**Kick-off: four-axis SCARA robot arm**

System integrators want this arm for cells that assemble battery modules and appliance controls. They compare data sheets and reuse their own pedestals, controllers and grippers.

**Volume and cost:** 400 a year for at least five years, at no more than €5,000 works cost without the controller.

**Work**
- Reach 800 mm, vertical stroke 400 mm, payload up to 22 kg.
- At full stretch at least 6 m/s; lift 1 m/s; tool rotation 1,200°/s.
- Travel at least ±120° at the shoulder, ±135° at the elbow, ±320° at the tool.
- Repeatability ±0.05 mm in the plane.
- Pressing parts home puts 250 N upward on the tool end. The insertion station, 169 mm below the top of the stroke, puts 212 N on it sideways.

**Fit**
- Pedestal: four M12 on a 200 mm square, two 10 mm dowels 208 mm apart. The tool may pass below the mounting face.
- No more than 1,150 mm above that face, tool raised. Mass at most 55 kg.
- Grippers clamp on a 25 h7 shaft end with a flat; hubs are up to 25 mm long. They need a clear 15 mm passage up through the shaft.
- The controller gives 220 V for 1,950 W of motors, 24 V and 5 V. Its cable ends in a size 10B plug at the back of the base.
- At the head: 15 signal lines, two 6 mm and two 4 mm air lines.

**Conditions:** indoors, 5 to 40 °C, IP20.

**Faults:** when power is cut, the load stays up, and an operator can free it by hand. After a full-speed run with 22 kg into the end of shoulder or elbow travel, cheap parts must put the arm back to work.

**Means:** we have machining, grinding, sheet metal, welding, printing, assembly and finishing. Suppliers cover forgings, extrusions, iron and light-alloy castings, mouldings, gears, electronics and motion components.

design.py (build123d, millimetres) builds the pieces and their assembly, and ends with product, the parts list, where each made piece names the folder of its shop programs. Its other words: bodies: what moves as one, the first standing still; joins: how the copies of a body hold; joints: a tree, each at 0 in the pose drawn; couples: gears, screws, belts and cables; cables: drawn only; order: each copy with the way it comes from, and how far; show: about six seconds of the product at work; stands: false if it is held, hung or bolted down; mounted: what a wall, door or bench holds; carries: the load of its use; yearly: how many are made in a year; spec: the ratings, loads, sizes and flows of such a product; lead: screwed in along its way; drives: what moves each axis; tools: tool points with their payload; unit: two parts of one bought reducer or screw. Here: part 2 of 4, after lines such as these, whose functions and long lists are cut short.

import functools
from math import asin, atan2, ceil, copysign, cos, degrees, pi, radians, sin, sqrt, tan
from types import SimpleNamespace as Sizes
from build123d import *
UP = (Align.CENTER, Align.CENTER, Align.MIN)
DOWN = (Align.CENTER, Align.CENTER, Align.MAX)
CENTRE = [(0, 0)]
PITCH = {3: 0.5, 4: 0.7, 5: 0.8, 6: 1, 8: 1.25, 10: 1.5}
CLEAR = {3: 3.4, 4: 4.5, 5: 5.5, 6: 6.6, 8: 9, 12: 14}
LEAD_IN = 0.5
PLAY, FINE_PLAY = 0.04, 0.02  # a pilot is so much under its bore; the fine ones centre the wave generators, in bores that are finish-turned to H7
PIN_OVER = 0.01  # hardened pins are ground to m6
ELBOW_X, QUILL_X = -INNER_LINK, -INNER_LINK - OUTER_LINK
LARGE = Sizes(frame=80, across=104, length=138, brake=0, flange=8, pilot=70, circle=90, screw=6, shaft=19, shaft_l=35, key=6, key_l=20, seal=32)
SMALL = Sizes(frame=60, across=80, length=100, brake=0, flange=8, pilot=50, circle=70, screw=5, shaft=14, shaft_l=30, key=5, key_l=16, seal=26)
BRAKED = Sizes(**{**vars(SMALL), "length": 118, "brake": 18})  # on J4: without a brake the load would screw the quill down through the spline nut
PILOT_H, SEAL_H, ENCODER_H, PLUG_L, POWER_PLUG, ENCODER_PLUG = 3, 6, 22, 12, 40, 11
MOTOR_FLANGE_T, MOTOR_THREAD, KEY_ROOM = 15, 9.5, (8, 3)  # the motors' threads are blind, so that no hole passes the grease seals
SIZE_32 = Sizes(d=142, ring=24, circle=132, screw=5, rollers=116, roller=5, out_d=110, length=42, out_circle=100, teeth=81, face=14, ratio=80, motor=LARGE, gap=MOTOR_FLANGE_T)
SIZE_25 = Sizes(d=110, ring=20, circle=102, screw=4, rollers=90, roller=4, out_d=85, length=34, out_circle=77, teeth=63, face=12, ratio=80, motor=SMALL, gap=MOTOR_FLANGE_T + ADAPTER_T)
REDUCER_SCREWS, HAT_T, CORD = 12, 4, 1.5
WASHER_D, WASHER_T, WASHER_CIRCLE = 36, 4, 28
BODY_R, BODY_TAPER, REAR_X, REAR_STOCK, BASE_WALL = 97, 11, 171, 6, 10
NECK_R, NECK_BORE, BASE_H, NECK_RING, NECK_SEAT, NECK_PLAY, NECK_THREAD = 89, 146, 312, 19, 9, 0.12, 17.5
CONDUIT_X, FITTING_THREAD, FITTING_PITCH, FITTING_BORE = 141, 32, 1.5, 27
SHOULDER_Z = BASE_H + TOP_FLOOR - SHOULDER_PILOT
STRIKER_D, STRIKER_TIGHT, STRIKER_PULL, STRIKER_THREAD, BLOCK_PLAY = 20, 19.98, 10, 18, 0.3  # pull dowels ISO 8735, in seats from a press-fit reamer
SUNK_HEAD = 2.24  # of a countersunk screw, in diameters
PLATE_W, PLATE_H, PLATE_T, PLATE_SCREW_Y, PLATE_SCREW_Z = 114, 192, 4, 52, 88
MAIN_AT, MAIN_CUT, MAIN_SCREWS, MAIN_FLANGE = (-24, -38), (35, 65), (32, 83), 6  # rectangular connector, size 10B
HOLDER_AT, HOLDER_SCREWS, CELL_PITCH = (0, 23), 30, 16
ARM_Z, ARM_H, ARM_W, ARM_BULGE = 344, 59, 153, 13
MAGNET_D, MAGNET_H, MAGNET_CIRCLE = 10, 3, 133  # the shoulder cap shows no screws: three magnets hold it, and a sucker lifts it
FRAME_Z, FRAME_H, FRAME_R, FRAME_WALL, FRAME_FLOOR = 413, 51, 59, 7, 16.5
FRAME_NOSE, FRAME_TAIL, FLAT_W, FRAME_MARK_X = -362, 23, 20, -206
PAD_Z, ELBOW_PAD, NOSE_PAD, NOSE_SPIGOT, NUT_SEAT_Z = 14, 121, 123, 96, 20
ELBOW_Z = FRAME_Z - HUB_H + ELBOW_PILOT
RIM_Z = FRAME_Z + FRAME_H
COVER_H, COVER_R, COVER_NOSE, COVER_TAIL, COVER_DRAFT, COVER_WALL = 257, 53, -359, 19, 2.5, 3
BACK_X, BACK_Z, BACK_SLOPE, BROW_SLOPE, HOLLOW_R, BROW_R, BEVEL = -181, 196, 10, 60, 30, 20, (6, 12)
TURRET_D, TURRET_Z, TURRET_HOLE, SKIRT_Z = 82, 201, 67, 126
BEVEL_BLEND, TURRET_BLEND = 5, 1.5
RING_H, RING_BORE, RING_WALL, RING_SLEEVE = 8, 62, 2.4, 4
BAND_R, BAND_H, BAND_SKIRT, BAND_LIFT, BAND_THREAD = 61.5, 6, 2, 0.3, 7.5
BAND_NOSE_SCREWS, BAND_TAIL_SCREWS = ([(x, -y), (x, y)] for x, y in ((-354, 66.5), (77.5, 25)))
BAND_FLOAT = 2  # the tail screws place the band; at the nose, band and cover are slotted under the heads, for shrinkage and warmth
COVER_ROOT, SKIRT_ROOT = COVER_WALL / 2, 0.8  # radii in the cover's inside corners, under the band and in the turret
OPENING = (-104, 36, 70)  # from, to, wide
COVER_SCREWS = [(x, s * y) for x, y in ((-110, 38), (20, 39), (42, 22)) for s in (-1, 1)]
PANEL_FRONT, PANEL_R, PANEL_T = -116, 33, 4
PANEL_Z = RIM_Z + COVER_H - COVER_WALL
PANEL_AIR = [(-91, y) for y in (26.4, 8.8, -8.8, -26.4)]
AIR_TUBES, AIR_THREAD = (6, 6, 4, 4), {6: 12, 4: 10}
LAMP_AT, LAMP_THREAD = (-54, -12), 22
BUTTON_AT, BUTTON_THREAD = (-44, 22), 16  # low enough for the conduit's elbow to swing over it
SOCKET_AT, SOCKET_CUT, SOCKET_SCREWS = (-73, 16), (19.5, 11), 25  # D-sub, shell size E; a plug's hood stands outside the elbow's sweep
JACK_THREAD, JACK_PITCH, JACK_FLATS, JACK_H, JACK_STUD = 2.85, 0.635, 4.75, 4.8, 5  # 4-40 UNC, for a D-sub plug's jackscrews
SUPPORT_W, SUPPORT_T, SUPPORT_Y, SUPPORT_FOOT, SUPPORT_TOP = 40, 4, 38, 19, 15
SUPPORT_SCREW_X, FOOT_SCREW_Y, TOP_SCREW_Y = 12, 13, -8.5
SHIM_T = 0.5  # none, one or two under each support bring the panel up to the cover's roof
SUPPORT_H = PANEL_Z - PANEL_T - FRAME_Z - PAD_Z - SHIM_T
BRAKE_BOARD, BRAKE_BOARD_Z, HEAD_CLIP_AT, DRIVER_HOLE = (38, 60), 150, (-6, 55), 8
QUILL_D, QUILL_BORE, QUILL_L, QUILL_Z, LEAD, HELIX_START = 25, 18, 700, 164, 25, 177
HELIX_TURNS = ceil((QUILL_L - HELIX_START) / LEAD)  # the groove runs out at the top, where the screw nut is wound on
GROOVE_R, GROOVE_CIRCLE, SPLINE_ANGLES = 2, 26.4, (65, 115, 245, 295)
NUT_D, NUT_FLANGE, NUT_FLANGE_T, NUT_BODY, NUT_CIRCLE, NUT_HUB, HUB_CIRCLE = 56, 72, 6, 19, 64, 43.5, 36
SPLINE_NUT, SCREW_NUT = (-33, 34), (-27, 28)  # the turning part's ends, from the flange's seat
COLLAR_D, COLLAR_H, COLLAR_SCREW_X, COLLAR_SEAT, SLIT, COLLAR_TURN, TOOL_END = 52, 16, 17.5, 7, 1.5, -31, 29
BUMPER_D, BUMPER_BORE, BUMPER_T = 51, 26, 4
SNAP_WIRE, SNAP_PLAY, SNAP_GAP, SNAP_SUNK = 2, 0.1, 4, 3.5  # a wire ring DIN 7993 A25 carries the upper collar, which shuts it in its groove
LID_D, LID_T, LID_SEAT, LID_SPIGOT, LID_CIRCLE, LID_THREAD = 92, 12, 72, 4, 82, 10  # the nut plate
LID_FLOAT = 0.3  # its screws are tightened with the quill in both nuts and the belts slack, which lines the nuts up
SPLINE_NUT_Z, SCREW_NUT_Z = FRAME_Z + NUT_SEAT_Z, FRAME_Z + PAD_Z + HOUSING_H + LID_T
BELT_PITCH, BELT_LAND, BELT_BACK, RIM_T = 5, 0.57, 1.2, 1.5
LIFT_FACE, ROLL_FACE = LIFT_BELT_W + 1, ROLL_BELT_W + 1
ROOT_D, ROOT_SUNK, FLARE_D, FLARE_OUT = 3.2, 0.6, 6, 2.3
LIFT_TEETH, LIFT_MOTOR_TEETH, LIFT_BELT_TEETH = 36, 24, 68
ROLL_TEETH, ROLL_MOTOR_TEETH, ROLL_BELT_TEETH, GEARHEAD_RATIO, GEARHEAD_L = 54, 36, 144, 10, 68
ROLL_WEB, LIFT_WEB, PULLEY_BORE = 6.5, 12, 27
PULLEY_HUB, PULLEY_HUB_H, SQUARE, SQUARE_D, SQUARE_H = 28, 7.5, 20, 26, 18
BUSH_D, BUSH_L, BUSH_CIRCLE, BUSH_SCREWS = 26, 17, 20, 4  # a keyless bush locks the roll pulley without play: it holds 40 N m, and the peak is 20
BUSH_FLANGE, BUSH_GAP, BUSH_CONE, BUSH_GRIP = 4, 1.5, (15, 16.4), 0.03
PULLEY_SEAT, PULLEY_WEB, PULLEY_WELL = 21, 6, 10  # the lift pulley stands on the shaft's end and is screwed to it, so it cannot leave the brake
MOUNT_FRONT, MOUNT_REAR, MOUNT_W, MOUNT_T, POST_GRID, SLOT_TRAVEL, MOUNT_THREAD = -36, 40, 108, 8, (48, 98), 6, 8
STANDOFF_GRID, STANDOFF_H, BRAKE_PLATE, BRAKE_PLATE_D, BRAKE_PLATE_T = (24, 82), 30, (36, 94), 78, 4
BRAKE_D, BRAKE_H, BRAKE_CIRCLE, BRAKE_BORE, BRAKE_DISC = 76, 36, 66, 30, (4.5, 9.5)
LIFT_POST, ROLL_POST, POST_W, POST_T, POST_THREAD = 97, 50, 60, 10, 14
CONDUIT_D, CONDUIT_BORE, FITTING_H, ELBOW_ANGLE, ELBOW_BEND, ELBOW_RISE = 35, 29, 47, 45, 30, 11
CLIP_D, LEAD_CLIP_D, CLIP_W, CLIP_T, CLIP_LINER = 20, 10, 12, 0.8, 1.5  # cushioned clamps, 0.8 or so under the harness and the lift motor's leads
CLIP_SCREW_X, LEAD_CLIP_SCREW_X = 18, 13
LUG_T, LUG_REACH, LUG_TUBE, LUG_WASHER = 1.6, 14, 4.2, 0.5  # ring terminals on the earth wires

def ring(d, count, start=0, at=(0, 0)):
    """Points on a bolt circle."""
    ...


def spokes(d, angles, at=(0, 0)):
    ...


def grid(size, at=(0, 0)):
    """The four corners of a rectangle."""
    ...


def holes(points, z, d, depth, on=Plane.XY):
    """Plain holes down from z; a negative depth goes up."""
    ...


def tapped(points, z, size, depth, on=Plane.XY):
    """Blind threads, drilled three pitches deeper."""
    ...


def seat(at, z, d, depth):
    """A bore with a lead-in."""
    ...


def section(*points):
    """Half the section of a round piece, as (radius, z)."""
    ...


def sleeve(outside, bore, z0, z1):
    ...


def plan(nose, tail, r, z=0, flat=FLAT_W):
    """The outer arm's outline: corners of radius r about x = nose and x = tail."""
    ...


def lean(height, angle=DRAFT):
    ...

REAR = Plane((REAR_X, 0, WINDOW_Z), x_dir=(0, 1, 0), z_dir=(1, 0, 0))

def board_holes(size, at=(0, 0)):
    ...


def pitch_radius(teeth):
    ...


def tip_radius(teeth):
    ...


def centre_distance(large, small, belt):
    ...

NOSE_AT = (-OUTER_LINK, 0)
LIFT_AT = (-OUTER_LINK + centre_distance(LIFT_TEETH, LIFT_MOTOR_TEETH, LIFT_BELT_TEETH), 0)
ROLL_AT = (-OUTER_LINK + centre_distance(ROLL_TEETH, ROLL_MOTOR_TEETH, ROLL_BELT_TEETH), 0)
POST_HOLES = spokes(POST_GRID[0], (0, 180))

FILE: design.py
def nut_plate_section():
    r, spigot, bore = LID_D / 2, (LID_SEAT - LID_FLOAT) / 2, NUT_D / 2
    outside = [(spigot - LEAD_IN, -LID_SPIGOT), (spigot, LEAD_IN - LID_SPIGOT), (spigot, 0), (r - LEAD_IN, 0), (r, LEAD_IN), (r, LID_T - LEAD_IN), (r - LEAD_IN, LID_T)]
    return outside, [(bore + LEAD_IN, LID_T), (bore, LID_T - LEAD_IN), (bore, -LID_SPIGOT)]


def make_nut_plate():  # goes in and out with the screw nut on the quill
    with BuildPart() as plate:
        revolve(section(*sum(nut_plate_section(), [])))
        holes(ring(LID_CIRCLE, 4), LID_T, CLEAR[5], LID_T)
        holes(ring(NUT_CIRCLE, 6), LID_T, 4, LID_T + LID_SPIGOT)
    return plate.part


def make_post(length):
    with BuildPart() as post:
        Box(POST_W, POST_T, length, align=UP)
        tapped(POST_HOLES, length, 5, POST_THREAD)
        tapped(POST_HOLES, 0, 5, -POST_THREAD)
    return post.part


def make_lift_post():
    return make_post(LIFT_POST)


def make_roll_post():
    return make_post(ROLL_POST)


MOUNT_EDGE = Plane((MOUNT_REAR, 0, MOUNT_T / 2), x_dir=(0, 1, 0), z_dir=(1, 0, 0))
TENSIONERS = [(s * POST_GRID[1] / 2, 0) for s in (-1, 1)]
LEAD_CLIP_SCREW = [(LEAD_CLIP_SCREW_X, 0)]


def make_motor_plate():
    with BuildPart() as plate:
        with BuildSketch():
            with Locations(((MOUNT_FRONT + MOUNT_REAR) / 2, 0)):
                RectangleRounded(MOUNT_REAR - MOUNT_FRONT, MOUNT_W, 3)
            with Locations(*grid(POST_GRID)):
                SlotCenterToCenter(SLOT_TRAVEL, CLEAR[5], mode=Mode.SUBTRACT)
        extrude(amount=MOUNT_T)
        seat((0, 0), MOUNT_T, SMALL.pilot, MOUNT_T)
        seat((0, 0), 0, SMALL.pilot, -MOUNT_T)
        holes(ring(SMALL.circle, 4, 45), MOUNT_T, SMALL.screw, MOUNT_T)
        holes(grid(STANDOFF_GRID), MOUNT_T, 4, MOUNT_T)
        holes(TENSIONERS, 0, 4, MOUNT_REAR - POST_GRID[0] / 2, MOUNT_EDGE)
        tapped(LEAD_CLIP_SCREW, 0, 4, MOUNT_THREAD, MOUNT_EDGE)
    return plate.part


def toothed(teeth, z, face):
    """The toothed part of an HTD 5M pulley."""
    r = tip_radius(teeth)
    with BuildSketch(Plane.XY.offset(z)) as outline:
        Circle(r)
        with PolarLocations(r - ROOT_SUNK, teeth):
            Circle(ROOT_D / 2, mode=Mode.SUBTRACT)
        with PolarLocations(r + FLARE_OUT, teeth):
            Circle(FLARE_D / 2, mode=Mode.SUBTRACT)
    return Solid.extrude(outline.sketch.face(), (0, 0, face))


def rim_radius(teeth):
    return round(tip_radius(teeth) + 3)


def make_nut_pulley(teeth, face, web, rim):
    """Sits on a nut's 43.5 seat, with its recess up."""
    with BuildPart() as pulley:
        add(toothed(teeth, 0, face))
        if rim:
            revolve(sleeve(2 * rim_radius(teeth), PULLEY_BORE, face, face + rim))
        seat((0, 0), face + rim, NUT_HUB, face + rim - web)
        holes(CENTRE, web, PULLEY_BORE, web)
        holes(ring(HUB_CIRCLE, 4), web, CLEAR[5], web)
    return pulley.part


def make_screw_nut_pulley():
    return make_nut_pulley(LIFT_TEETH, LIFT_FACE, LIFT_WEB, RIM_T)


def make_spline_nut_pulley():
    return make_nut_pulley(ROLL_TEETH, ROLL_FACE, ROLL_WEB, 0)


def keyway(motor, z0, z1):
    """A hub's keyway to DIN 6885, toward +x."""
    with Locations((0, 0, z0)):
        Box(keyway_reach(motor), motor.key, z1 - z0, align=(Align.MIN, Align.CENTER, Align.MIN), mode=Mode.SUBTRACT)


def keyway_reach(motor):
    return motor.shaft / 2 + motor.key / 2 - 0.2


def radial(r, angle, z):
    way = (cos(radians(angle)), sin(radians(angle)), 0)
    return Plane((r * way[0], r * way[1], z), z_dir=way)


HUB_SCREWS = (135, 225)
TEETH_Z = PULLEY_HUB_H + RIM_T
KEYWAY_END = 8.3  # the centre of the keyway's round end, which just clears the key's chamfers


def make_lift_pulley():  # its square end drives the brake's disc
    top = TEETH_Z + LIFT_FACE
    with BuildPart() as pulley:
        Cylinder(PULLEY_HUB / 2, PULLEY_HUB_H, align=UP)
        with Locations((0, 0, PULLEY_HUB_H)):
            Cylinder(rim_radius(LIFT_MOTOR_TEETH), RIM_T, align=UP)
        add(toothed(LIFT_MOTOR_TEETH, TEETH_Z, LIFT_FACE))
        with BuildSketch(Plane.XY.offset(top)):
            Circle(SQUARE_D / 2)
            Rectangle(SQUARE, SQUARE, rotation=45, mode=Mode.INTERSECT)
        extrude(amount=SQUARE_H)
        seat((0, 0), 0, SMALL.shaft, -PULLEY_SEAT)
        holes(CENTRE, PULLEY_SEAT, CLEAR[5], -PULLEY_WEB)
        holes(CENTRE, PULLEY_SEAT + PULLEY_WEB, PULLEY_WELL, -SQUARE_H)
        with BuildSketch():  # a blind keyway, milled from the end
            with Locations((KEYWAY_END - SMALL.key / 2, 0)):
                SlotCenterToCenter(SMALL.key, SMALL.key)
        extrude(amount=PULLEY_SEAT, mode=Mode.SUBTRACT)
        for angle in HUB_SCREWS:
            holes(CENTRE, 0, 4, PULLEY_HUB / 2, radial(PULLEY_HUB / 2, angle, PULLEY_HUB_H / 2))
    return pulley.part


BRAKE_HOLES = ring(BRAKE_CIRCLE, 3, 60)


def make_brake_plate():
    with BuildPart() as plate:
        with BuildSketch():
            RectangleRounded(*BRAKE_PLATE, 6)
            Circle(BRAKE_PLATE_D / 2)
            Circle(BRAKE_BORE / 2, mode=Mode.SUBTRACT)
        extrude(amount=BRAKE_PLATE_T)
        holes(grid(STANDOFF_GRID), BRAKE_PLATE_T, CLEAR[4], BRAKE_PLATE_T)
        holes(BRAKE_HOLES, BRAKE_PLATE_T, 4, BRAKE_PLATE_T)
    return plate.part


COLLAR_SIDE = Plane((COLLAR_SCREW_X, 0, COLLAR_H / 2), x_dir=(1, 0, 0), z_dir=(0, -1, 0))
COLLAR_COUNTERBORE = 9


def snap_seat():
    """The collar's recess for the wire ring, from its top: a bore, and a 45 deg cone that bears on the wire."""
    bore, wall = QUILL_D / 2, (QUILL_D + SNAP_WIRE) / 2 + SNAP_PLAY
    low = COLLAR_H - SNAP_SUNK - SNAP_WIRE / sqrt(2)
    return [(wall + LEAD_IN, COLLAR_H), (wall, COLLAR_H - LEAD_IN), (wall, low + wall - bore), (bore, low)]


def make_stop_collar():
    with BuildPart() as collar:
        Cylinder(COLLAR_D / 2, COLLAR_H, align=UP)
        holes(CENTRE, COLLAR_H, QUILL_D, COLLAR_H)
        chamfer(collar.edges().filter_by(GeomType.CIRCLE), LEAD_IN)
        revolve(section(*snap_seat(), (0, snap_seat()[-1][1]), (0, COLLAR_H)), mode=Mode.SUBTRACT)
        Box(COLLAR_D, SLIT, COLLAR_H, align=(Align.MIN, Align.CENTER, Align.MIN), mode=Mode.SUBTRACT)
        holes(CENTRE, COLLAR_SEAT, COLLAR_COUNTERBORE, -COLLAR_D, COLLAR_SIDE)
        holes(CENTRE, 0, CLEAR[5], -COLLAR_SEAT, COLLAR_SIDE)
        holes(CENTRE, 0, 5, COLLAR_D, COLLAR_SIDE)
    return collar.part


def make_bumper():
    with BuildPart() as bumper:
        revolve(sleeve(BUMPER_D, BUMPER_BORE, 0, BUMPER_T))
    return bumper.part


@functools.cache
def hood(wall=0):
    """The cover's outside, or with wall the room in it: a drafted tub with a sloping back, a brow, a bevelled edge and a turret."""
    back, brow, top = radians(BACK_SLOPE), radians(BROW_SLOPE), COVER_H - wall
    hollow = Vector(BACK_X, BACK_Z) + Vector(sin((back + brow) / 2), -cos((back + brow) / 2)) * wall / cos((brow - back) / 2)
    crest = (hollow.X + (top - hollow.Y) / tan(brow), top)
    front, rear = COVER_NOSE - 2 * COVER_R, COVER_TAIL + 2 * COVER_R
    with BuildPart() as tub:
        extrude(plan(COVER_NOSE, COVER_TAIL, COVER_R - wall), amount=COVER_H + 10, taper=COVER_DRAFT)
        with BuildSketch(Plane.XZ) as above:
            Polygon((front, hollow.Y - (hollow.X - front) * tan(back)), (hollow.X, hollow.Y), crest, (rear, top), (rear, top + 40), (front, top + 40), align=None)
            fillet(above.vertices().sort_by_distance(hollow)[0], HOLLOW_R + wall)
            fillet(above.vertices().sort_by_distance(crest)[0], BROW_R - wall)
        extrude(amount=2 * COVER_R, both=True, mode=Mode.SUBTRACT)
        roof = tub.faces().sort_by(Axis.Z)[-1]
        chamfer(roof.edges().sort_by(Axis.X)[-1], BEVEL[0] - wall / 5, BEVEL[1] - 2 * wall / 5, reference=roof)
        bevel = tub.faces().filter_by(lambda f: abs(f.center().Y) < 1 and f.normal_at().X > 0.5).sort_by(Axis.Z)[-1]
        fillet(bevel.edges().filter_by(Axis.Y), BEVEL_BLEND - wall)
        with Locations((*NOSE_AT, TURRET_Z - wall)):
            Cone(TURRET_D / 2 - wall + lean(50, 1), TURRET_D / 2 - wall, 50, align=DOWN)
        turret = tub.faces().sort_by_distance((NOSE_AT[0] + TURRET_D / 2, 0, TURRET_Z - 10))[0]
        if wall:
            fillet(turret.edges().sort_by(Axis.Z)[-1], COVER_ROOT)
        else:
            fillet(turret.edges().sort_by(Axis.Z)[0], TURRET_BLEND)
    return tub.part


def cover_flange():
    return Solid.extrude_taper(plan(FRAME_NOSE, FRAME_TAIL, BAND_R - BAND_SKIRT - 0.4).face(), (0, 0, COVER_WALL), 1)


def root_of(part, z):
    """The edges where a wall rises from the level face at z."""
    return part.faces().filter_by(Plane.XY).filter_by_position(Axis.Z, z - 0.01, z + 0.01)[0].inner_wires()[0].edges()


@functools.cache
def cover_body():
    """The cover's outside, on its flange."""
    with BuildPart() as body:
        add(hood())
        add(cover_flange())
        fillet(root_of(body, COVER_WALL), COVER_ROOT)
    return body.part


@functools.cache
def cover_room():
    """The room in the cover and under it: it flares at the flange, and the turret's skirt hangs in it."""
    with BuildPart() as room:
        add(hood(COVER_WALL))
        extrude(plan(FRAME_NOSE, FRAME_TAIL, BAND_R), amount=-COVER_WALL)
        fillet(root_of(room, 0), COVER_ROOT + COVER_WALL)
        add(turret_skirt(), mode=Mode.SUBTRACT)
        back = room.faces().filter_by(GeomType.PLANE).sort_by_distance((NOSE_AT[0] + TURRET_D, 0, BACK_Z))[0]
        fillet(back.inner_wires()[0].edges(), SKIRT_ROOT)
    return room.part


def turret_skirt():
    """Carries the turret's wall down to the nut housing, and keeps fingers from the belts."""
    r, top = TURRET_D / 2, TURRET_Z - COVER_WALL - 22
    bore = [(r - COVER_WALL + lean(TURRET_Z - COVER_WALL - z, 1), z) for z in (top, SKIRT_Z)]
    return Solid.revolve(section(*bore, (r - 0.6, SKIRT_Z), (r - 0.1, top)), 360, Axis.Z).moved(Location(NOSE_AT))


def cover_openings():
    with BuildPart() as cutters:
        with BuildSketch(Plane.XY.offset(COVER_H - COVER_WALL)) as opening:
            with Locations(((OPENING[0] + OPENING[1]) / 2, 0)):
                Rectangle(OPENING[1] - OPENING[0], OPENING[2])
            fillet(opening.vertices().sort_by(Axis.X)[2:], 18)
            fillet(opening.vertices().sort_by(Axis.X)[:2], 3)
            with Locations(*COVER_SCREWS):
                Circle(CLEAR[3] / 2)
        extrude(amount=COVER_WALL)
        with Locations((*NOSE_AT, TURRET_Z)):
            Cylinder(TURRET_HOLE / 2, COVER_WALL, align=DOWN)
        with BuildPart():  # notches in the flange for the band's screws
            with BuildSketch() as notches:
                with Locations(*[(x, y + copysign(CLEAR[3] / 2, y)) for x, y in BAND_NOSE_SCREWS]):
                    RectangleRounded(CLEAR[3] + BAND_FLOAT, 2 * CLEAR[3], CLEAR[3] / 2)
                for x, y in BAND_TAIL_SCREWS:
                    out = Vector(x - FRAME_TAIL, y - copysign(FLAT_W / 2, y)).normalized()
                    SlotCenterPoint(Vector(x, y) + 2 * out, (x, y), CLEAR[3])
            extrude(notches.sketch, amount=COVER_WALL)
            add(cover_flange(), mode=Mode.INTERSECT)
    return cutters.part


def make_cover():
    with BuildPart() as cover:
        add(cover_body())
        add(cover_room(), mode=Mode.SUBTRACT)
        add(cover_openings(), mode=Mode.SUBTRACT)
    return cover.part


def band_room():
    """The room in the band, for the cover's flange, its wall and the radius between them."""
    rebate = COVER_WALL - BAND_LIFT
    with BuildPart() as room:
        extrude(plan(FRAME_NOSE, FRAME_TAIL, BAND_R - BAND_SKIRT), amount=rebate, taper=1.5)
        fillet(room.faces().sort_by(Axis.Z)[-1].edges(), 0.8)
        extrude(plan(COVER_NOSE, COVER_TAIL, COVER_R + 0.3), amount=BAND_H, taper=COVER_DRAFT)
        fillet(root_of(room, rebate), COVER_ROOT)
    return room.part


def make_band():
    """Holds the cover's flange down on the frame; its skirt stays clear of the rim, so that the screws press the flange."""
    with BuildPart() as band:
        extrude(plan(FRAME_NOSE, FRAME_TAIL, BAND_R), amount=BAND_H, taper=1.5)
        fillet(band.faces().sort_by(Axis.Z)[-1].edges(), 2)
        add(band_room(), mode=Mode.SUBTRACT)
        holes(BAND_TAIL_SCREWS, BAND_H, CLEAR[3], BAND_H)
        with BuildSketch():
            with Locations(*BAND_NOSE_SCREWS):
                SlotCenterToCenter(BAND_FLOAT, CLEAR[3])
        extrude(amount=BAND_H, mode=Mode.SUBTRACT)
    return band.part


def make_quill_ring():
    r, bore, spigot, slope = TURRET_D / 2, RING_BORE / 2, TURRET_HOLE / 2 - 0.1, 0.2
    with BuildPart() as trim:
        with BuildSketch(Plane.XZ) as profile:
            Polygon((r, 0), (r - slope, RING_H - 4), (r - 4, RING_H), (bore + slope, RING_H), (bore, -RING_SLEEVE), (spigot - 0.05, -RING_SLEEVE), (spigot, 0),
                    (spigot + slope, RING_H - RING_WALL), (r - 5, RING_H - RING_WALL), (r - RING_WALL - slope, RING_H - 5), (r - RING_WALL, 0), align=None)
            fillet(profile.vertices().sort_by_distance((r, RING_H))[:2], 3)
            fillet(profile.vertices().filter_by_position(Axis.Y, RING_H - 5.1, RING_H - RING_WALL).filter_by(lambda v: v.X < r - RING_WALL), 0.8)
        revolve()
    return trim.part


PANEL_SOCKET_SCREWS = spokes(SOCKET_SCREWS, (90, 270), SOCKET_AT)
PANEL_TAPS = {3: COVER_SCREWS + PANEL_SOCKET_SCREWS, 4: grid((2 * SUPPORT_SCREW_X, 2 * (SUPPORT_Y + TOP_SCREW_Y)))}


def panel_outline():
    with BuildSketch() as outline:
        with Locations(((PANEL_FRONT + COVER_TAIL + PANEL_R) / 2, 0)):
            Rectangle(COVER_TAIL + PANEL_R - PANEL_FRONT, FLAT_W + 2 * PANEL_R)
        fillet(outline.vertices().sort_by(Axis.X)[2:], PANEL_R)
        fillet(outline.vertices().sort_by(Axis.X)[:2], 3)
        with Locations(SOCKET_AT):
            RectangleRounded(*SOCKET_CUT[::-1], 3, mode=Mode.SUBTRACT)
        for at, thread in ((LAMP_AT, LAMP_THREAD), (BUTTON_AT, BUTTON_THREAD), ((0, 0), FITTING_THREAD)):
            with Locations(at):
                Circle(thread / 2 + 0.15, mode=Mode.SUBTRACT)
    return outline.sketch


def make_user_panel():
    with BuildPart() as panel:
        extrude(panel_outline(), amount=PANEL_T)
        for size, points in PANEL_TAPS.items():
            holes(points, PANEL_T, size, PANEL_T)
        for at, tube in zip(PANEL_AIR, AIR_TUBES):
            holes([at], PANEL_T, AIR_THREAD[tube], PANEL_T)
    return panel.part


SUPPORT_FACE = Plane((0, 0, BRAKE_BOARD_Z), x_dir=(1, 0, 0), z_dir=(0, -1, 0))
FOOT_HOLES, TOP_HOLES = ([(s * SUPPORT_SCREW_X, y) for s in (-1, 1)] for y in (FOOT_SCREW_Y, TOP_SCREW_Y))
HEAD_CLIP_SCREW = [(HEAD_CLIP_AT[0] + CLIP_SCREW_X, HEAD_CLIP_AT[1])]
DRIVER_AT = [(-x, y) for x, y in HEAD_CLIP_SCREW]  # opposite the clamp's screw in the other support


def make_panel_support():  # a Z with its foot outward
    t = SUPPORT_T
    with BuildPart() as support:
        with BuildSketch(Plane.YZ) as profile:
            Polygon((0, 0), (SUPPORT_FOOT, 0), (SUPPORT_FOOT, t), (t, t), (t, SUPPORT_H), (-SUPPORT_TOP, SUPPORT_H), (-SUPPORT_TOP, SUPPORT_H - t), (0, SUPPORT_H - t), align=None)
            for corner, r in (((0, 0), 2 * t), ((t, SUPPORT_H), 2 * t), ((t, t), t), ((0, SUPPORT_H - t), t)):
                fillet(profile.vertices().sort_by_distance(corner)[0], r)
        extrude(amount=SUPPORT_W / 2, both=True)
        tips = support.edges().filter_by(Axis.Z).group_by(Axis.Y)
        fillet(tips[0] + tips[-1], 4)
        holes(FOOT_HOLES, t, CLEAR[5], t)
        holes(TOP_HOLES, SUPPORT_H, CLEAR[4], t)
        holes(board_holes(BRAKE_BOARD), 0, 3, t, SUPPORT_FACE)
        holes(HEAD_CLIP_SCREW, 0, 5, t, SUPPORT_FACE)
        holes(DRIVER_AT, 0, DRIVER_HOLE, t, SUPPORT_FACE)
    return support.part


def make_support_shim():
    with BuildPart() as shim:
        with BuildSketch():
            with Locations((0, FOOT_SCREW_Y)):
                RectangleRounded(SUPPORT_W, 2 * (SUPPORT_FOOT - FOOT_SCREW_Y), 4)
        extrude(amount=SHIM_T)
        holes(FOOT_HOLES, SHIM_T, CLEAR[5], SHIM_T)
    return shim.part


# ---------------------------------------------------------------- bought: servomotors (face at z = 0, shaft up)

def motor_outline(m, relieved):
    with BuildSketch() as outline:
        Rectangle(m.frame, m.frame)
        Circle(m.across / 2, mode=Mode.INTERSECT)
        if relieved:
            with Locations(*ring(m.circle + 12 * sqrt(2), 4, 45)):
                RectangleRounded(m.screw + 18, m.screw + 18, m.screw, mode=Mode.SUBTRACT)
    return outline.sketch


def motor_inside(m):
    """Bore of the case, bearing size, and where the front and the rear bearing begin."""
    return m.frame - 8, m.shaft + 18, -12, ENCODER_H + m.brake + 2 - m.length


def make_motor_case(m):
    bore, bearing, front, rear = motor_inside(m)
    with BuildPart() as case:
        extrude(motor_outline(m, False), amount=-m.flange)
        extrude(motor_outline(m, True), amount=ENCODER_H + m.brake - m.length)
        Cylinder((m.pilot - FINE_PLAY) / 2, PILOT_H, align=UP)
        chamfer(case.faces().sort_by(Axis.Z)[-1].edges(), LEAD_IN)
        holes(CENTRE, front, bore, front - rear - 9)
        holes(CENTRE, front + 9, bearing, front + 9 - rear)
        holes(CENTRE, PILOT_H, m.shaft + 1, m.length)
        holes(ring(m.circle, 4, 45), 0, CLEAR[m.screw], m.flange)
    return case.part


def make_motor_stator(m):
    bore, _, front, rear = motor_inside(m)
    top, low, r = front - 8, rear + 17, bore / 2
    with BuildPart() as stator:
        revolve(section((r * 0.6, low), (r * 0.68, low), (r * 0.68, low - 6), (r - 2, low - 6), (r - 2, low), (r, low), (r, top), (r - 2, top), (r - 2, top + 6), (r * 0.68, top + 6), (r * 0.68, top), (r * 0.6, top)))
    return stator.part


def make_motor_bearing(m):
    with BuildPart() as bearing:
        revolve(sleeve(motor_inside(m)[1], m.shaft + 0.06, 0, 9))
    return bearing.part


def make_motor_rotor(m):
    bore, _, front, rear = motor_inside(m)
    r, magnets, tail = m.shaft / 2 - 0.01, bore * 0.3 - 0.6, rear - m.brake - 10
    with BuildPart() as rotor:
        revolve(section((0, tail), (14, tail), (14, tail + 2), (r, tail + 2), (r, rear + 9.1), (r + 2, rear + 9.1), (r + 2, rear + 17), (magnets, rear + 17), (magnets, front - 8), (r + 2, front - 8),
                        (r + 2, front - 0.1), (r, front - 0.1), (r, m.shaft_l - LEAD_IN), (r - LEAD_IN, m.shaft_l), (0, m.shaft_l)))
        add(key_seat(m), mode=Mode.SUBTRACT)
        holes(CENTRE, m.shaft_l, 5, 11)
    return rotor.part


def make_motor_brake(m):  # its coil, springs and disc are left out
    with BuildPart() as brake:
        with Locations((0, 0, ENCODER_H - m.length)):
            add(Solid.extrude(motor_outline(m, True).face(), (0, 0, m.brake)))
        holes(CENTRE, 0, m.shaft + 1, m.length)
    return brake.part


def make_motor_encoder(m):
    with BuildPart() as encoder:
        with Locations((0, 0, -m.length)):
            add(Solid.extrude(motor_outline(m, True).face(), (0, 0, ENCODER_H)))
        holes(CENTRE, ENCODER_H - m.length, 40, ENCODER_H - 8)
    return encoder.part


def make_motor_plug():
    with BuildPart() as plug:
        Box(3, 22, 18, align=(Align.MIN, Align.CENTER, Align.CENTER))
        Box(PLUG_L, 17, 13, align=(Align.MIN, Align.CENTER, Align.CENTER))
        with Locations((3, 0, 7)):
            Box(7, 5, 2, align=(Align.MIN, Align.CENTER, Align.CENTER))
    return plug.part


def key_floor(m):
    return Plane((m.shaft / 2 - m.key * 0.6, 0, m.shaft_l - 1 - m.key_l / 2), x_dir=(0, 0, 1), z_dir=(1, 0, 0))


def key_seat(m):
    with BuildPart() as slot:
        with BuildSketch(key_floor(m)):
            SlotOverall(m.key_l, m.key)
        extrude(amount=m.key)
    return slot.part


def make_key(m):  # DIN 6885 A
    with BuildPart() as key:
        with BuildSketch():
            SlotOverall(m.key_l, m.key)
        extrude(amount=m.key)
        chamfer(key.faces().sort_by(Axis.Z)[0].edges() + key.faces().sort_by(Axis.Z)[-1].edges(), 0.3)
    return key.part


def make_shaft_seal(m):
    r, lip = m.seal / 2 + 0.05, m.shaft / 2 - 0.1
    with BuildPart() as seal:
        revolve(section((lip + 1, 0), (r, 0), (r, SEAL_H), (r - 1.5, SEAL_H), (r - 1.5, 1.5), (lip + 2, 1.5), (lip + 2, SEAL_H - 1), (lip + 0.6, SEAL_H - 1), (lip, SEAL_H - 2)))
    return seal.part


# ---------------------------------------------------------------- bought: strain wave units (seat at z = 0, output up)

def o_ring_sizes(g):
    """Mean diameters of the rings on the flexspline's and on the circular spline's face."""
    return g.rollers + 2.5, g.teeth + 5.5


def o_ring_groove(d, z, way):
    revolve(sleeve(d + 2.1, d - 2.1, z, z + way * 0.78 * CORD), mode=Mode.SUBTRACT)

def make_flexspline(g):
    r, rim, cup, teeth = (g.d - FINE_PLAY) / 2, g.rollers / 2 - 2, g.teeth / 2 - 0.1, g.length - g.face
    with BuildPart() as hat:
        revolve(section((rim, 0), (r - LEAD_IN, 0), (r, LEAD_IN), (r, HAT_T), (rim, HAT_T), (rim, 3), (cup + 0.5, 3), (cup - 0.5, 4), (cup - 0.5, teeth - 1), (cup, teeth), (cup, g.length - 1),
                        (cup - 1.5, g.length - 1), (cup - 1.5, 3.5), (cup, 2), (rim, 2)))
        holes(ring(g.circle, REDUCER_SCREWS), HAT_T, CLEAR[g.screw], HAT_T)
        o_ring_groove(o_ring_sizes(g)[0], 0, 1)
    return hat.part


def race(g, grow):
    r, z, reach = g.rollers / 2, (HAT_T + g.ring) / 2, g.roller / sqrt(2) + grow
    return section((r - reach, z), (r, z - reach), (r + reach, z), (r, z + reach))


def make_outer_ring(g):
    with BuildPart() as outer:
        revolve(sleeve(g.d - PLAY, g.rollers + 0.6, HAT_T, g.ring))
        chamfer(outer.edges().filter_by(GeomType.CIRCLE).group_by(SortBy.RADIUS)[-1], LEAD_IN)
        revolve(race(g, 0), mode=Mode.SUBTRACT)
        holes(ring(g.circle, REDUCER_SCREWS), g.ring, CLEAR[g.screw], g.ring)
        holes(CENTRE, 0, 4, 4, radial(g.d / 2, -88, g.ring * 2 / 3))  # grease port
    return outer.part


def make_rollers(g):
    with BuildPart() as rollers:  # the crossed rollers as one ring
        revolve(race(g, 0))
    return rollers.part


def make_inner_ring(g):
    with BuildPart() as inner:
        revolve(sleeve(g.rollers - 0.6, g.teeth + 4, HAT_T + 1, g.ring))
        revolve(sleeve(g.out_d - PLAY, g.teeth + 4, g.ring, g.length - g.face))
        revolve(race(g, 0.05), mode=Mode.SUBTRACT)
    return inner.part


def make_circular_spline(g):
    with BuildPart() as spline:  # its fine teeth are drawn smooth
        revolve(sleeve(g.out_d - PLAY, g.teeth, g.length - g.face, g.length))
        chamfer(spline.faces().sort_by(Axis.Z)[-1].outer_wire().edges(), LEAD_IN)
        holes(ring(g.out_circle, REDUCER_SCREWS), g.length, g.screw, g.face - 1)
        o_ring_groove(o_ring_sizes(g)[1], g.length, -1)
    return spline.part


def washer_z(g):
    return g.motor.shaft_l - g.gap


def make_wave_generator(g):  # its oval cam is drawn round, and the Oldham coupling in its hub solid
    r, low, top, ball, well = g.teeth / 2 - 1.7, g.length - g.face + 1, g.length - 1.5, g.teeth * 0.07, WASHER_D / 2 + 0.5
    track, hub = r - ball / 2 - 1.2, MOTOR_FLANGE_T + 1 - g.gap
    with BuildPart() as generator:
        revolve(section((g.motor.shaft / 2, hub), (well - 1, hub), (well + 3, hub + 4), (well + 3, low), (r, low), (r, top), (well, top), (well, washer_z(g)), (g.motor.shaft / 2, washer_z(g))))
        revolve(sleeve(2 * track + 0.8 * ball, 2 * track - 0.8 * ball, (low + top) / 2, top), mode=Mode.SUBTRACT)
        with Locations((0, 0, (low + top) / 2)):
            with PolarLocations(track, 23):
                Sphere(ball / 2)
        keyway(g.motor, hub, washer_z(g))
        holes(ring(WASHER_CIRCLE, 3, 60), washer_z(g), 3, 8)
    return generator.part


def make_o_ring(d):
    with BuildPart() as seal:
        Torus(d / 2, CORD / 2)
    return seal.part


# ---------------------------------------------------------------- bought: gearhead (output face at z = 0, shaft up), pulley, belts and brake

GEARHEAD_IN = Location((0, 0, -GEARHEAD_L), (0, 0, 45))
GEARHEAD_SHOULDER, GEARHEAD_SHAFT = 6, 35


def make_gearhead_case():
    m = SMALL
    with BuildPart() as case:
        extrude(motor_outline(m, False), amount=-m.flange)
        Cylinder(m.frame / 2 - 1, GEARHEAD_L, align=DOWN)
        with Locations(GEARHEAD_IN):  # turned, so that a key reaches the output's screws
            add(Solid.extrude(motor_outline(m, False).face(), (0, 0, 12)))
        Cylinder((m.pilot - PLAY) / 2, 5, align=UP)
        holes(CENTRE, 5, 20.06, 25)
        holes(CENTRE, -20, 48, 16)
        holes(CENTRE, -36, 26.06, GEARHEAD_L)
        holes(CENTRE, -43.95, 36.06, 7.1)  # for the input bearing
        holes(CENTRE, -GEARHEAD_L, m.pilot, -PILOT_H - 1)
        holes(ring(m.circle, 4, 45), 0, CLEAR[m.screw], m.flange)
        holes(ring(m.circle, 4), -GEARHEAD_L, m.screw, -12)
    return case.part


def make_gearhead_output():
    r = SMALL.shaft / 2 - 0.01
    with BuildPart() as carrier:
        revolve(section((0, -26), (22, -26), (22, -20.1), (10, -20.1), (10, GEARHEAD_SHOULDER), (r, GEARHEAD_SHOULDER), (r, GEARHEAD_SHAFT - LEAD_IN), (r - LEAD_IN, GEARHEAD_SHAFT), (0, GEARHEAD_SHAFT)))
        with Locations((0, 0, -26)):
            with PolarLocations(13.2, 3):  # planets, drawn smooth
                Cylinder(10.4, 9, align=DOWN)
    return carrier.part


def make_gearhead_sun():
    with BuildPart() as sun:
        revolve(section((0, -27.5), (2.6, -27.5), (2.6, -37), (13, -37), (13, -44), (18, -44), (18, -51), (13, -51), (13, PILOT_H + 2 - GEARHEAD_L), (0, PILOT_H + 2 - GEARHEAD_L)))
        holes(CENTRE, -GEARHEAD_L, SMALL.shaft, -SMALL.shaft_l - 0.2)
        keyway(SMALL, -GEARHEAD_L, SMALL.shaft_l - GEARHEAD_L)
    return sun.part


ROLL_HUB, ROLL_HUB_H, ROLL_PULLEY_FACE = 38, 3.5, ROLL_FACE + 1
ROLL_PULLEY_L = ROLL_HUB_H + ROLL_PULLEY_FACE + 2 * RIM_T
BUSH_SEAT, BUSH_RING = GEARHEAD_SHAFT - GEARHEAD_SHOULDER - BUSH_L, BUSH_L - BUSH_FLANGE - BUSH_GAP
BUSH_HOLES = ring(BUSH_CIRCLE, BUSH_SCREWS, 45)


def make_roll_pulley():
    with BuildPart() as pulley:
        Cylinder(ROLL_HUB / 2, ROLL_HUB_H, align=UP)
        with Locations((0, 0, ROLL_HUB_H), (0, 0, ROLL_PULLEY_L - RIM_T)):
            Cylinder(rim_radius(ROLL_MOTOR_TEETH), RIM_T, align=UP)
        add(toothed(ROLL_MOTOR_TEETH, ROLL_HUB_H + RIM_T, ROLL_PULLEY_FACE))
        seat((0, 0), 0, SMALL.shaft, -ROLL_PULLEY_L)
        seat((0, 0), ROLL_PULLEY_L, BUSH_D, ROLL_PULLEY_L - BUSH_SEAT)
    return pulley.part


def slit(length):
    Box(BUSH_D, 1, length, align=(Align.MIN, Align.CENTER, Align.MIN), mode=Mode.SUBTRACT)


def make_bush_ring():
    """Stands on the floor of the pulley's bore; the cone spreads it. Both are drawn tightened."""
    r = (BUSH_D + BUSH_GRIP) / 2
    with BuildPart() as outer:
        revolve(section((BUSH_CONE[0] / 2, 0), (r - LEAD_IN, 0), (r, LEAD_IN), (r, BUSH_RING), (BUSH_CONE[1] / 2, BUSH_RING)))
        holes(BUSH_HOLES, BUSH_RING, 3, BUSH_RING)
        slit(BUSH_RING)
    return outer.part


def make_bush_cone():
    """The screws draw it into the ring, which shuts it on the shaft."""
    bore, (tip, root), under = (SMALL.shaft - FINE_PLAY - BUSH_GRIP) / 2, [d / 2 for d in BUSH_CONE], BUSH_L - BUSH_FLANGE
    with BuildPart() as inner:
        revolve(section((bore, BUSH_GAP), (tip + (root - tip) * BUSH_GAP / BUSH_RING, BUSH_GAP), (root, BUSH_RING), (root, under), (BUSH_D / 2 - 0.2, under), (BUSH_D / 2 - 0.2, BUSH_L), (bore, BUSH_L)))
        holes(BUSH_HOLES, BUSH_L, 3.2, BUSH_FLANGE)
        slit(BUSH_L)
    return inner.part


def make_belt(large, small, teeth, width):
    """Round the nut's pulley at the origin and the motor's on +x."""
    r1, r2, span = pitch_radius(large), pitch_radius(small), centre_distance(large, small, teeth)
    a = asin((r1 - r2) / span)
    wrap, run = r1 * (pi / 2 + a), span * cos(a)

    def point(s, h):
        if s < wrap:
            return -(r1 + h) * cos(s / r1), (r1 + h) * sin(s / r1)
        if s < wrap + run:
            return (r1 + h) * sin(a) + (s - wrap) * cos(a), (r1 + h) * cos(a) - (s - wrap) * sin(a)
        turn = pi / 2 - a - (s - wrap - run) / r2
        return span + (r2 + h) * cos(turn), (r2 + h) * sin(turn)

    tooth = [(-1.7, 0), (-1.35, 1), (-0.6, 1.95), (0.6, 1.95), (1.35, 1), (1.7, 0)]
    half = [point(k * BELT_PITCH + u, -BELT_LAND - h) for k in range(teeth // 2 + 1) for u, h in tooth][3:-3]
    start, end = point(wrap, BELT_BACK), point(wrap + run, BELT_BACK)
    with BuildPart() as belt:
        with BuildLine() as back:
            Line(start, end)
            ThreePointArc(end, (span + r2 + BELT_BACK, 0), (end[0], -end[1]))
            Line((end[0], -end[1]), (start[0], -start[1]))
            ThreePointArc((start[0], -start[1]), (-r1 - BELT_BACK, 0), start)
        extrude(Face(back.wire(), [Wire.make_polygon(half + [(x, -y) for x, y in half[::-1]])]), amount=width, dir=(0, 0, 1))
    return belt.part


def make_brake_body():  # drawn released
    with BuildPart() as brake:
        revolve(sleeve(BRAKE_D, BRAKE_BORE, 0, BRAKE_DISC[0] - 0.2))  # friction flange
        revolve(sleeve(BRAKE_D - 1, BRAKE_BORE, BRAKE_DISC[1] + 0.2, BRAKE_DISC[1] + 4))  # armature
        revolve(sleeve(BRAKE_D, BRAKE_BORE, BRAKE_DISC[1] + 4.2, BRAKE_H))  # coil and springs
        with Locations(*BRAKE_HOLES):
            Cylinder(3.5, BRAKE_H, align=UP)
        holes(BRAKE_HOLES, BRAKE_H, CLEAR[4], BRAKE_H)
    return brake.part


def make_brake_disc():
    with BuildPart() as disc:
        with BuildSketch(Plane.XY.offset(BRAKE_DISC[0])):
            Circle(25)
            Rectangle(SQUARE + 0.1, SQUARE + 0.1, rotation=45, mode=Mode.SUBTRACT)
        extrude(amount=BRAKE_DISC[1] - BRAKE_DISC[0])
    return disc.part


# ---------------------------------------------------------------- bought: ball screw spline

def make_quill():
    r = GROOVE_CIRCLE / 2
    helix = Edge.make_helix(LEAD, LEAD, r)
    turn = Solid.sweep(Face(Wire.make_circle(GROOVE_R - 0.2, Plane(helix @ 0, z_dir=helix % 0))), Wire(helix), is_frenet=True)
    with BuildPart() as quill:
        revolve(sleeve(QUILL_D - 0.02, QUILL_BORE, 0, QUILL_L))
        chamfer(quill.edges().filter_by(GeomType.CIRCLE), LEAD_IN)
        holes(spokes(GROOVE_CIRCLE, SPLINE_ANGLES), QUILL_L, 2 * GROOVE_R, QUILL_L)
        with Locations((0, -QUILL_D / 2, TOOL_END / 2)):  # flat for the tool's set screw
            Box(QUILL_D, 2, 12, mode=Mode.SUBTRACT)
        with Locations((0, 0, QUILL_L - SNAP_SUNK)):
            Torus(QUILL_D / 2 + SNAP_PLAY, SNAP_WIRE / 2 + SNAP_PLAY, mode=Mode.SUBTRACT)
        for k in range(HELIX_TURNS):
            add(turn.moved(Location((0, 0, HELIX_START + k * LEAD), (0, 0, -85))), mode=Mode.SUBTRACT, clean=False)
    return quill.part


def make_snap_ring():
    with BuildPart() as snap:
        Torus(QUILL_D / 2, SNAP_WIRE / 2)
        Box(QUILL_D, SNAP_GAP, QUILL_D, align=(Align.MAX, Align.CENTER, Align.CENTER), mode=Mode.SUBTRACT)
    return snap.part


BALL_ROWS = (-13, 0)


def make_nut_ring():
    with BuildPart() as outer:
        revolve(section((24, -NUT_BODY), ((NUT_D - PLAY) / 2 - LEAD_IN, -NUT_BODY), ((NUT_D - PLAY) / 2, LEAD_IN - NUT_BODY), ((NUT_D - PLAY) / 2, 0), (NUT_FLANGE / 2, 0), (NUT_FLANGE / 2, NUT_FLANGE_T), (24, NUT_FLANGE_T)))
        with Locations(*[(0, 0, z) for z in BALL_ROWS]):
            Torus(23.2, 2.54, mode=Mode.SUBTRACT)
        holes(ring(NUT_CIRCLE, 6), NUT_FLANGE_T, CLEAR[4], NUT_FLANGE_T)
    return outer.part


def make_nut(ends, pulley_on_top):  # the rows of balls are drawn as rings and ribs
    with BuildPart() as nut:
        revolve(sleeve(NUT_HUB - PLAY, QUILL_D + 0.06, *ends))
        chamfer(nut.edges().filter_by(GeomType.CIRCLE), LEAD_IN)
        with Locations(*[(0, 0, z) for z in BALL_ROWS]):
            Torus(23.2, 2.5)
        if pulley_on_top:
            with Locations(*[(x, y, ends[0] + 6) for x, y in spokes(GROOVE_CIRCLE, SPLINE_ANGLES)]):
                Cylinder(GROOVE_R - 0.03, ends[1] - ends[0] - 18, align=UP)
        holes(ring(HUB_CIRCLE, 4), ends[pulley_on_top], 5, 11 if pulley_on_top else -9.5)
    return nut.part


# ---------------------------------------------------------------- bought: connectors and fittings (panel face at z = 0)

LEVER_PIVOT, LEVER_STUD = (24, 25), 3.5


def make_main_connector():
    with BuildPart() as housing:
        with BuildSketch():
            RectangleRounded(43, 93, 4)
        extrude(amount=MAIN_FLANGE)
        with BuildSketch():
            RectangleRounded(43, 73, 4)
        extrude(amount=27)
        with BuildSketch(Plane.XY.offset(27)):
            RectangleRounded(37, 67, 2)
        extrude(amount=-10, mode=Mode.SUBTRACT)
        Box(20, 40, 17, align=UP, mode=Mode.SUBTRACT)
        with Locations(*[(x, y, LEVER_PIVOT[1]) for x, y in grid((44, 2 * LEVER_PIVOT[0]))]):  # the levers' studs
            Cylinder(LEVER_STUD / 2, 3, rotation=(0, 90, 0))
        holes(grid(MAIN_SCREWS), MAIN_FLANGE, CLEAR[4], MAIN_FLANGE)
    return housing.part


def make_main_insert():  # the male half, as the robot is the load
    with BuildPart() as insert:
        Box(33, 62, 18, align=DOWN)
        with Locations((0, 0, 17)):
            Box(30, 56, 8, align=UP)
        with Locations((0, 0, 19)):
            Box(28, 54, 6, align=UP, mode=Mode.SUBTRACT)
            with GridLocations(4.6, 7, 6, 7):
                Cylinder(0.8, 5.5, align=UP)
        Box(20, 40, 17, align=UP)
    return insert.part


def make_main_lever():
    with BuildPart() as lever:
        with BuildSketch(Plane.YZ) as cheek:
            Polygon((8, 14), (42, 14), (43, 23), (25, 38), (14, 37), (13, 33), (20, 32), (21, 27), (9, 24), align=None)
            fillet(cheek.vertices(), 1.5)
            with Locations(LEVER_PIVOT):
                Circle(LEVER_STUD / 2 + 0.05, mode=Mode.SUBTRACT)
        extrude(amount=23, both=True)
        with Locations((0, 16.5, 25), (0, 57.8, 25)):  # two cheeks and the strap between them
            Box(43, 40, 40, mode=Mode.SUBTRACT)
    return lever.part


def make_signal_socket():
    with BuildPart() as socket:
        with BuildSketch():
            RectangleRounded(31, 12.5, 1)
        extrude(amount=1)
        with BuildSketch(Plane.XY.offset(1)) as shell:
            Trapezoid(17, 8, 80)
            fillet(shell.vertices(), 2)
        extrude(amount=5)
        with BuildSketch():
            RectangleRounded(SOCKET_CUT[0] - 1, SOCKET_CUT[1] - 1, 3)
        extrude(amount=-9)
        with Locations((0, 0, 6)):
            with GridLocations(2.3, 2, 5, 3):
                Cylinder(0.5, 3, align=DOWN, mode=Mode.SUBTRACT)
        holes(spokes(SOCKET_SCREWS, (0, 180)), 1, 3.1, 1)
    return socket.part


def make_jack_post():
    with BuildPart() as post:
        with BuildSketch():
            RegularPolygon(JACK_FLATS / 2, 6, major_radius=False, rotation=30)
        extrude(amount=JACK_H)
        Cylinder(1.5, JACK_STUD, align=DOWN)
        chamfer(post.edges().group_by(Axis.Z)[0], 0.3)
        holes(CENTRE, JACK_H, JACK_THREAD, JACK_H - 1)
    return post.part


AIR_BODY, AIR_THREAD_L = {6: 10, 4: 7}, 14


def make_air_coupling(tube):
    with BuildPart() as union:
        with BuildSketch():
            RegularPolygon(AIR_THREAD[tube] / 2 + 1, 6, major_radius=False)
        extrude(amount=4)
        Cylinder(AIR_THREAD[tube] / 2, AIR_BODY[tube], align=UP)
        Cylinder(AIR_THREAD[tube] / 2, AIR_THREAD_L, align=DOWN)
        holes(CENTRE, AIR_BODY[tube], tube + 0.1, 30)
        holes(CENTRE, AIR_BODY[tube], tube + 2.4, 2)
        holes(CENTRE, AIR_BODY[tube] - 2, tube + 3.4, 2)
    return union.part


def make_air_collar(tube):
    r, z = tube / 2, AIR_BODY[tube]
    with BuildPart() as collar:
        revolve(section((r + 0.05, z - 4), (r + 1.7, z - 4), (r + 1.7, z - 2), (r + 1.2, z - 2), (r + 1.2, z + 1), (r + 2.4, z + 1), (r + 2.4, z + 3.5), (r + 0.05, z + 3.5)))
    return collar.part


def make_panel_device(thread, head, height):
    """A lamp or push button with a domed head."""
    with BuildPart() as device:
        Cylinder(head / 2, height, align=UP)
        fillet(device.faces().sort_by(Axis.Z)[-1].edges(), height * 0.55)
        Cylinder(thread / 2, 14, align=DOWN)
        Cylinder(thread / 2 - 2, 22, align=DOWN)
    return device.part


def make_lock_nut(thread, flats, height):
    with BuildPart() as nut:
        with BuildSketch():
            RegularPolygon(flats / 2, 6, major_radius=False)
            Circle(thread / 2, mode=Mode.SUBTRACT)
        extrude(amount=height)
    return nut.part


def grip_nut(place, d, height):
    """The fluted nut that holds the conduit."""
    with BuildPart() as nut:
        Cylinder(d / 2, height, align=UP)
        chamfer(nut.edges().filter_by(GeomType.CIRCLE), 2.5)
        with PolarLocations(d / 2 + 1.2, 16):
            Cylinder(2, height, align=UP, mode=Mode.SUBTRACT)
    return nut.part.moved(place)


def make_base_fitting():
    with BuildPart() as fitting:
        Cylinder(FITTING_THREAD / 2, BASE_WALL, align=DOWN)
        Cylinder(22.5, FITTING_H - 20, align=UP)
        add(grip_nut(Pos(0, 0, FITTING_H - 25), 51, 25))
        holes(CENTRE, FITTING_H, FITTING_BORE, FITTING_H + BASE_WALL)
        holes(CENTRE, FITTING_H, CONDUIT_D + 0.5, 25)
    return fitting.part


SWIVEL_H, ELBOW_NUT = 8, 24
ELBOW_MOUTH = Plane((ELBOW_BEND * (1 - cos(radians(ELBOW_ANGLE))), 0, ELBOW_RISE + ELBOW_BEND * sin(radians(ELBOW_ANGLE))),
                    x_dir=(cos(radians(ELBOW_ANGLE)), 0, -sin(radians(ELBOW_ANGLE))), z_dir=(sin(radians(ELBOW_ANGLE)), 0, cos(radians(ELBOW_ANGLE))))


def make_swivel_flange():
    r, neck, bore = 30, 18.05, FITTING_BORE / 2
    with BuildPart() as flange:
        revolve(section((bore, -9), (FITTING_THREAD / 2, -9), (FITTING_THREAD / 2, 0), (r, 0), (r, 4), (r - 2, 5), (r - 6, 5), (r - 7, SWIVEL_H), (neck, SWIVEL_H), (neck, 5), (neck + 2, 5), (neck + 2, 2), (bore, 2)))
    return flange.part


def make_swivel_elbow():
    bend = Axis((ELBOW_BEND, 0, ELBOW_RISE), (0, 1, 0))
    with BuildPart() as elbow:
        revolve(section((0, 2.05), (20, 2.05), (20, 4.95), (18, 4.95), (18, SWIVEL_H + 0.5), (20.5, SWIVEL_H + 0.5), (20.5, ELBOW_RISE), (0, ELBOW_RISE)))
        revolve(Face(Wire.make_circle(19, Plane.XY.offset(ELBOW_RISE))), bend, ELBOW_ANGLE)
        with BuildSketch(Plane.XZ):  # the catch that locks the two shells
            Polygon((-8, 12), (-30, 16), (-24, 40), (-6, 36), align=None)
        extrude(amount=8, both=True)
        with BuildSketch(Plane.XZ):  # ribs on both cheeks
            Polygon((-14, ELBOW_RISE), (14, ELBOW_RISE), (16, 20), (-5, 40), (-12, 28), align=None)
            Polygon((-10, ELBOW_RISE + 3), (11, ELBOW_RISE + 3), (12, 19), (-4, 34), (-9, 27), align=None, mode=Mode.SUBTRACT)
        extrude(amount=20, both=True)
        add(grip_nut(ELBOW_MOUTH.location, 53, ELBOW_NUT))
        holes(CENTRE, ELBOW_RISE, CONDUIT_BORE, ELBOW_RISE)
        revolve(Face(Wire.make_circle(CONDUIT_BORE / 2, Plane.XY.offset(ELBOW_RISE))), bend, ELBOW_ANGLE, mode=Mode.SUBTRACT)
        holes(CENTRE, ELBOW_NUT, CONDUIT_D + 0.5, ELBOW_NUT, ELBOW_MOUTH)
    return elbow.part


def clip_z(d):
    """The bundle's axis above the face; it runs along y, and the screw is toward +x."""
    return d / 2 + CLIP_LINER + CLIP_T


def make_clip_band(d, screw_x):
    with BuildPart() as band:
        with BuildSketch(Plane.XZ):
            with Locations((0, clip_z(d))):
                Circle(clip_z(d))
            Rectangle(screw_x + CLIP_W / 2, 2 * CLIP_T, align=Align.MIN)  # both legs, screwed together
            with Locations((0, clip_z(d))):
                Circle(clip_z(d) - CLIP_T, mode=Mode.SUBTRACT)
        extrude(amount=CLIP_W / 2, both=True)
        fillet(band.edges().filter_by(Axis.Z).group_by(Axis.X)[-1], 4)
        holes([(screw_x, 0)], 2 * CLIP_T, 5.3, 2 * CLIP_T)
    return band.part


def make_clip_liner(d):
    with BuildPart() as liner:
        with BuildSketch(Plane.XZ):
            with Locations((0, clip_z(d))):
                Circle(clip_z(d) - CLIP_T)
                Circle(d / 2, mode=Mode.SUBTRACT)
        extrude(amount=CLIP_W / 2 + 1.2, both=True)
    return liner.part


def make_earth_lug():  # the wire leaves along +x
    with BuildPart() as lug:
        with BuildSketch():
            SlotCenterPoint((2, 0), (0, 0), 8)
        extrude(amount=LUG_T)
        with BuildSketch(Plane.YZ.offset(LUG_REACH)):
            with Locations((0, LUG_TUBE / 2 + 0.1)):
                Circle(LUG_TUBE / 2)
                Circle(1.3, mode=Mode.SUBTRACT)
        extrude(amount=-8)
        holes(CENTRE, LUG_T, 4.3, LUG_T)
    return lug.part


def make_cell_holder():
    with BuildPart() as holder:
        Box(57, 2 * CELL_PITCH + 1, 14, align=UP)
        with Locations(*[(0, s * CELL_PITCH / 2, 9.5) for s in (-1, 1)]):
            Cylinder(7.3, 50.6, rotation=(0, 90, 0), mode=Mode.SUBTRACT)
        with Locations((0, 0, 2)):
            Box(40, 8, 14, align=UP, mode=Mode.SUBTRACT)
        holes(spokes(HOLDER_SCREWS, (0, 180)), 2, CLEAR[3], 2)
    return holder.part


def make_cell():  # size AA
    with BuildPart() as cell:
        Cylinder(7.25, 49.5, align=UP)
        Cylinder(2.5, 50.5, align=UP)
    return cell.part


# ---------------------------------------------------------------- bought: fasteners

def hex_socket(z, across, depth):
    extrude(Face(Wire.make_polygon([(x, y, z) for x, y in ring(across * 2 / sqrt(3), 6)])), amount=depth, dir=(0, 0, -1), mode=Mode.SUBTRACT)


@functools.cache
def make_screw(name):
    """A socket screw by its name: ISO 4762 cap, ISO 7380 button head, ISO 10642 countersunk or ISO 4026 set screw."""
    standard, size = name.split(" M")
    d, length = map(int, size.split("x"))
    shank = [(0, -length), (d / 2 - 0.5, -length), (d / 2, 0.5 - length), (d / 2, 0)]
    with BuildPart() as screw:
        if standard == "ISO4762":
            r, key = {3: (2.75, 2.5), 4: (3.5, 3), 5: (4.25, 4), 6: (5, 5), 12: (9, 10)}[d]
            revolve(section(*shank, (r, 0), (r, 0.9 * d), (r - 0.1 * d, d), (0, d)))
            hex_socket(d, key, 0.55 * d)
        elif standard == "ISO7380":
            r, high = 0.95 * d, 0.55 * d
            with BuildSketch(Plane.XZ):
                with BuildLine():
                    Polyline((0.4 * d, high), (0, high), *shank, (r, 0), (r, 0.08 * d))
                    RadiusArc((0.4 * d, high), (r, 0.08 * d), d)
                make_face()
            revolve()
            hex_socket(high, 0.63 * d, 0.35 * d)
        elif standard == "ISO10642":
            revolve(section(*shank[:-1], (d / 2, (1 - SUNK_HEAD) * d / 2), (SUNK_HEAD * d / 2, 0), (0, 0)))
            hex_socket(0, 0.63 * d, 0.4 * d)
        else:
            revolve(section(*shank, (0, 0)))
            hex_socket(0, d / 2, d / 2)
    return screw.part


def make_washer(bore, outside, thickness):
    with BuildPart() as washer:
        revolve(sleeve(outside, bore, 0, thickness))
    return washer.part


def make_dowel(d, length):  # m6
    with BuildPart() as dowel:
        Cylinder(d / 2, length, align=UP)
        chamfer(dowel.edges().filter_by(GeomType.CIRCLE), d / 10)
    return dowel.part


def make_striker(stop):  # ISO 8735; the flat that lets the air out is left off
    with BuildPart() as striker:
        Cylinder((STRIKER_D + PIN_OVER) / 2, stop.pin, align=UP)
        chamfer(striker.edges().filter_by(GeomType.CIRCLE), LEAD_IN)
        tapped(CENTRE, stop.pin, STRIKER_PULL, STRIKER_THREAD)
    return striker.part


def make_standoff(size, height, stud):
    flats, depth, pitch = *{3: (5.5, 4.5), 4: (7, 8)}[size], PITCH[size]
    with BuildPart() as standoff:
        Cylinder(0.59 * flats, height, align=UP)
        chamfer(standoff.edges().filter_by(GeomType.CIRCLE), 0.08 * flats)
        with BuildSketch():
            RegularPolygon(flats / 2, 6, major_radius=False, rotation=30)
        extrude(amount=height, mode=Mode.INTERSECT)
        holes(CENTRE, height, size, depth)
        Cylinder(size / 2 - 0.65 * pitch, 1.5 * pitch, align=DOWN)
        with Locations((0, 0, -1.5 * pitch)):
            Cylinder(size / 2, stud - 1.5 * pitch, align=DOWN)
        chamfer(standoff.edges().group_by(Axis.Z)[0], 0.6 * pitch)
    return standoff.part


def make_magnet():
    with BuildPart() as magnet:
        Cylinder(MAGNET_D / 2, MAGNET_H, align=UP)
        chamfer(magnet.edges().filter_by(GeomType.CIRCLE), 0.15)
    return magnet.part


def make_blanking_plug():
    with BuildPart() as plug:
        revolve(section((0, -8), (4, -8), (4, 0), (6.5, 0), (6.5, 1), (4, 2), (0, 2)))
        hex_socket(2, 4, 3)
    return plug.part


# ---------------------------------------------------------------- where the pieces stand

FLIP = Rot(180, 0, 0)


def at_each(place, points, z=0, turn=Location()):
    return [place * Pos(x, y, z) * turn for x, y in points]


TOP = Pos(0, 0, BASE_H)
ARM = Pos(0, 0, ARM_Z)
FRAME = Pos(ELBOW_X, 0, FRAME_Z)
RIM = Pos(ELBOW_X, 0, RIM_Z)
PANEL = Pos(ELBOW_X, 0, PANEL_Z)
PLATE = REAR.location * Pos(0, 0, PLATE_T)
INSIDE = REAR.location * Rot(0, 180, 0)
SHOULDER = Pos(0, 0, SHOULDER_Z)
ELBOW = Pos(ELBOW_X, 0, ELBOW_Z) * FLIP
LIFT_MOUNT = FRAME * Pos(*LIFT_AT, PAD_Z + LIFT_POST)
ROLL_MOUNT = FRAME * Pos(*ROLL_AT, PAD_Z + ROLL_POST)
GEARHEAD = ROLL_MOUNT * Pos(0, 0, MOUNT_T) * FLIP
SHOULDER_MOTOR = SHOULDER * Pos(0, 0, -SIZE_32.gap)
SMALL_MOTORS = [ELBOW * Pos(0, 0, -SIZE_25.gap), LIFT_MOUNT]
ROLL_MOTOR = GEARHEAD * GEARHEAD_IN
MOTORS = list(zip([SHOULDER_MOTOR, *SMALL_MOTORS, ROLL_MOTOR], (LARGE, SMALL, SMALL, BRAKED)))
REDUCERS = [(SHOULDER, SIZE_32), (ELBOW, SIZE_25)]
WASHERS = [place * Pos(0, 0, washer_z(g)) for place, g in REDUCERS]
SPLINE_SEAT, SCREW_SEAT = Pos(QUILL_X, 0, SPLINE_NUT_Z), Pos(QUILL_X, 0, SCREW_NUT_Z)
SPLINE_PULLEY = SPLINE_SEAT * Pos(0, 0, SPLINE_NUT[1] + ROLL_WEB) * FLIP
SCREW_PULLEY = SCREW_SEAT * Pos(0, 0, SCREW_NUT[0] - LIFT_WEB)
LIFT_PULLEY = LIFT_MOUNT * Pos(0, 0, SMALL.shaft_l - PULLEY_SEAT)
ROLL_PULLEY = GEARHEAD * Pos(0, 0, GEARHEAD_SHOULDER)
BUSH = ROLL_PULLEY * Pos(0, 0, BUSH_SEAT)
BRAKE = LIFT_MOUNT * Pos(0, 0, MOUNT_T + STANDOFF_H + BRAKE_PLATE_T)
COLLARS = [Location((QUILL_X, 0, QUILL_Z + z), (0, 0, COLLAR_TURN)) for z in (TOOL_END, QUILL_L - COLLAR_H)]
SHIMS = [FRAME * Rot(0, 0, turn) * Pos(0, SUPPORT_Y, PAD_Z) for turn in (0, 180)]
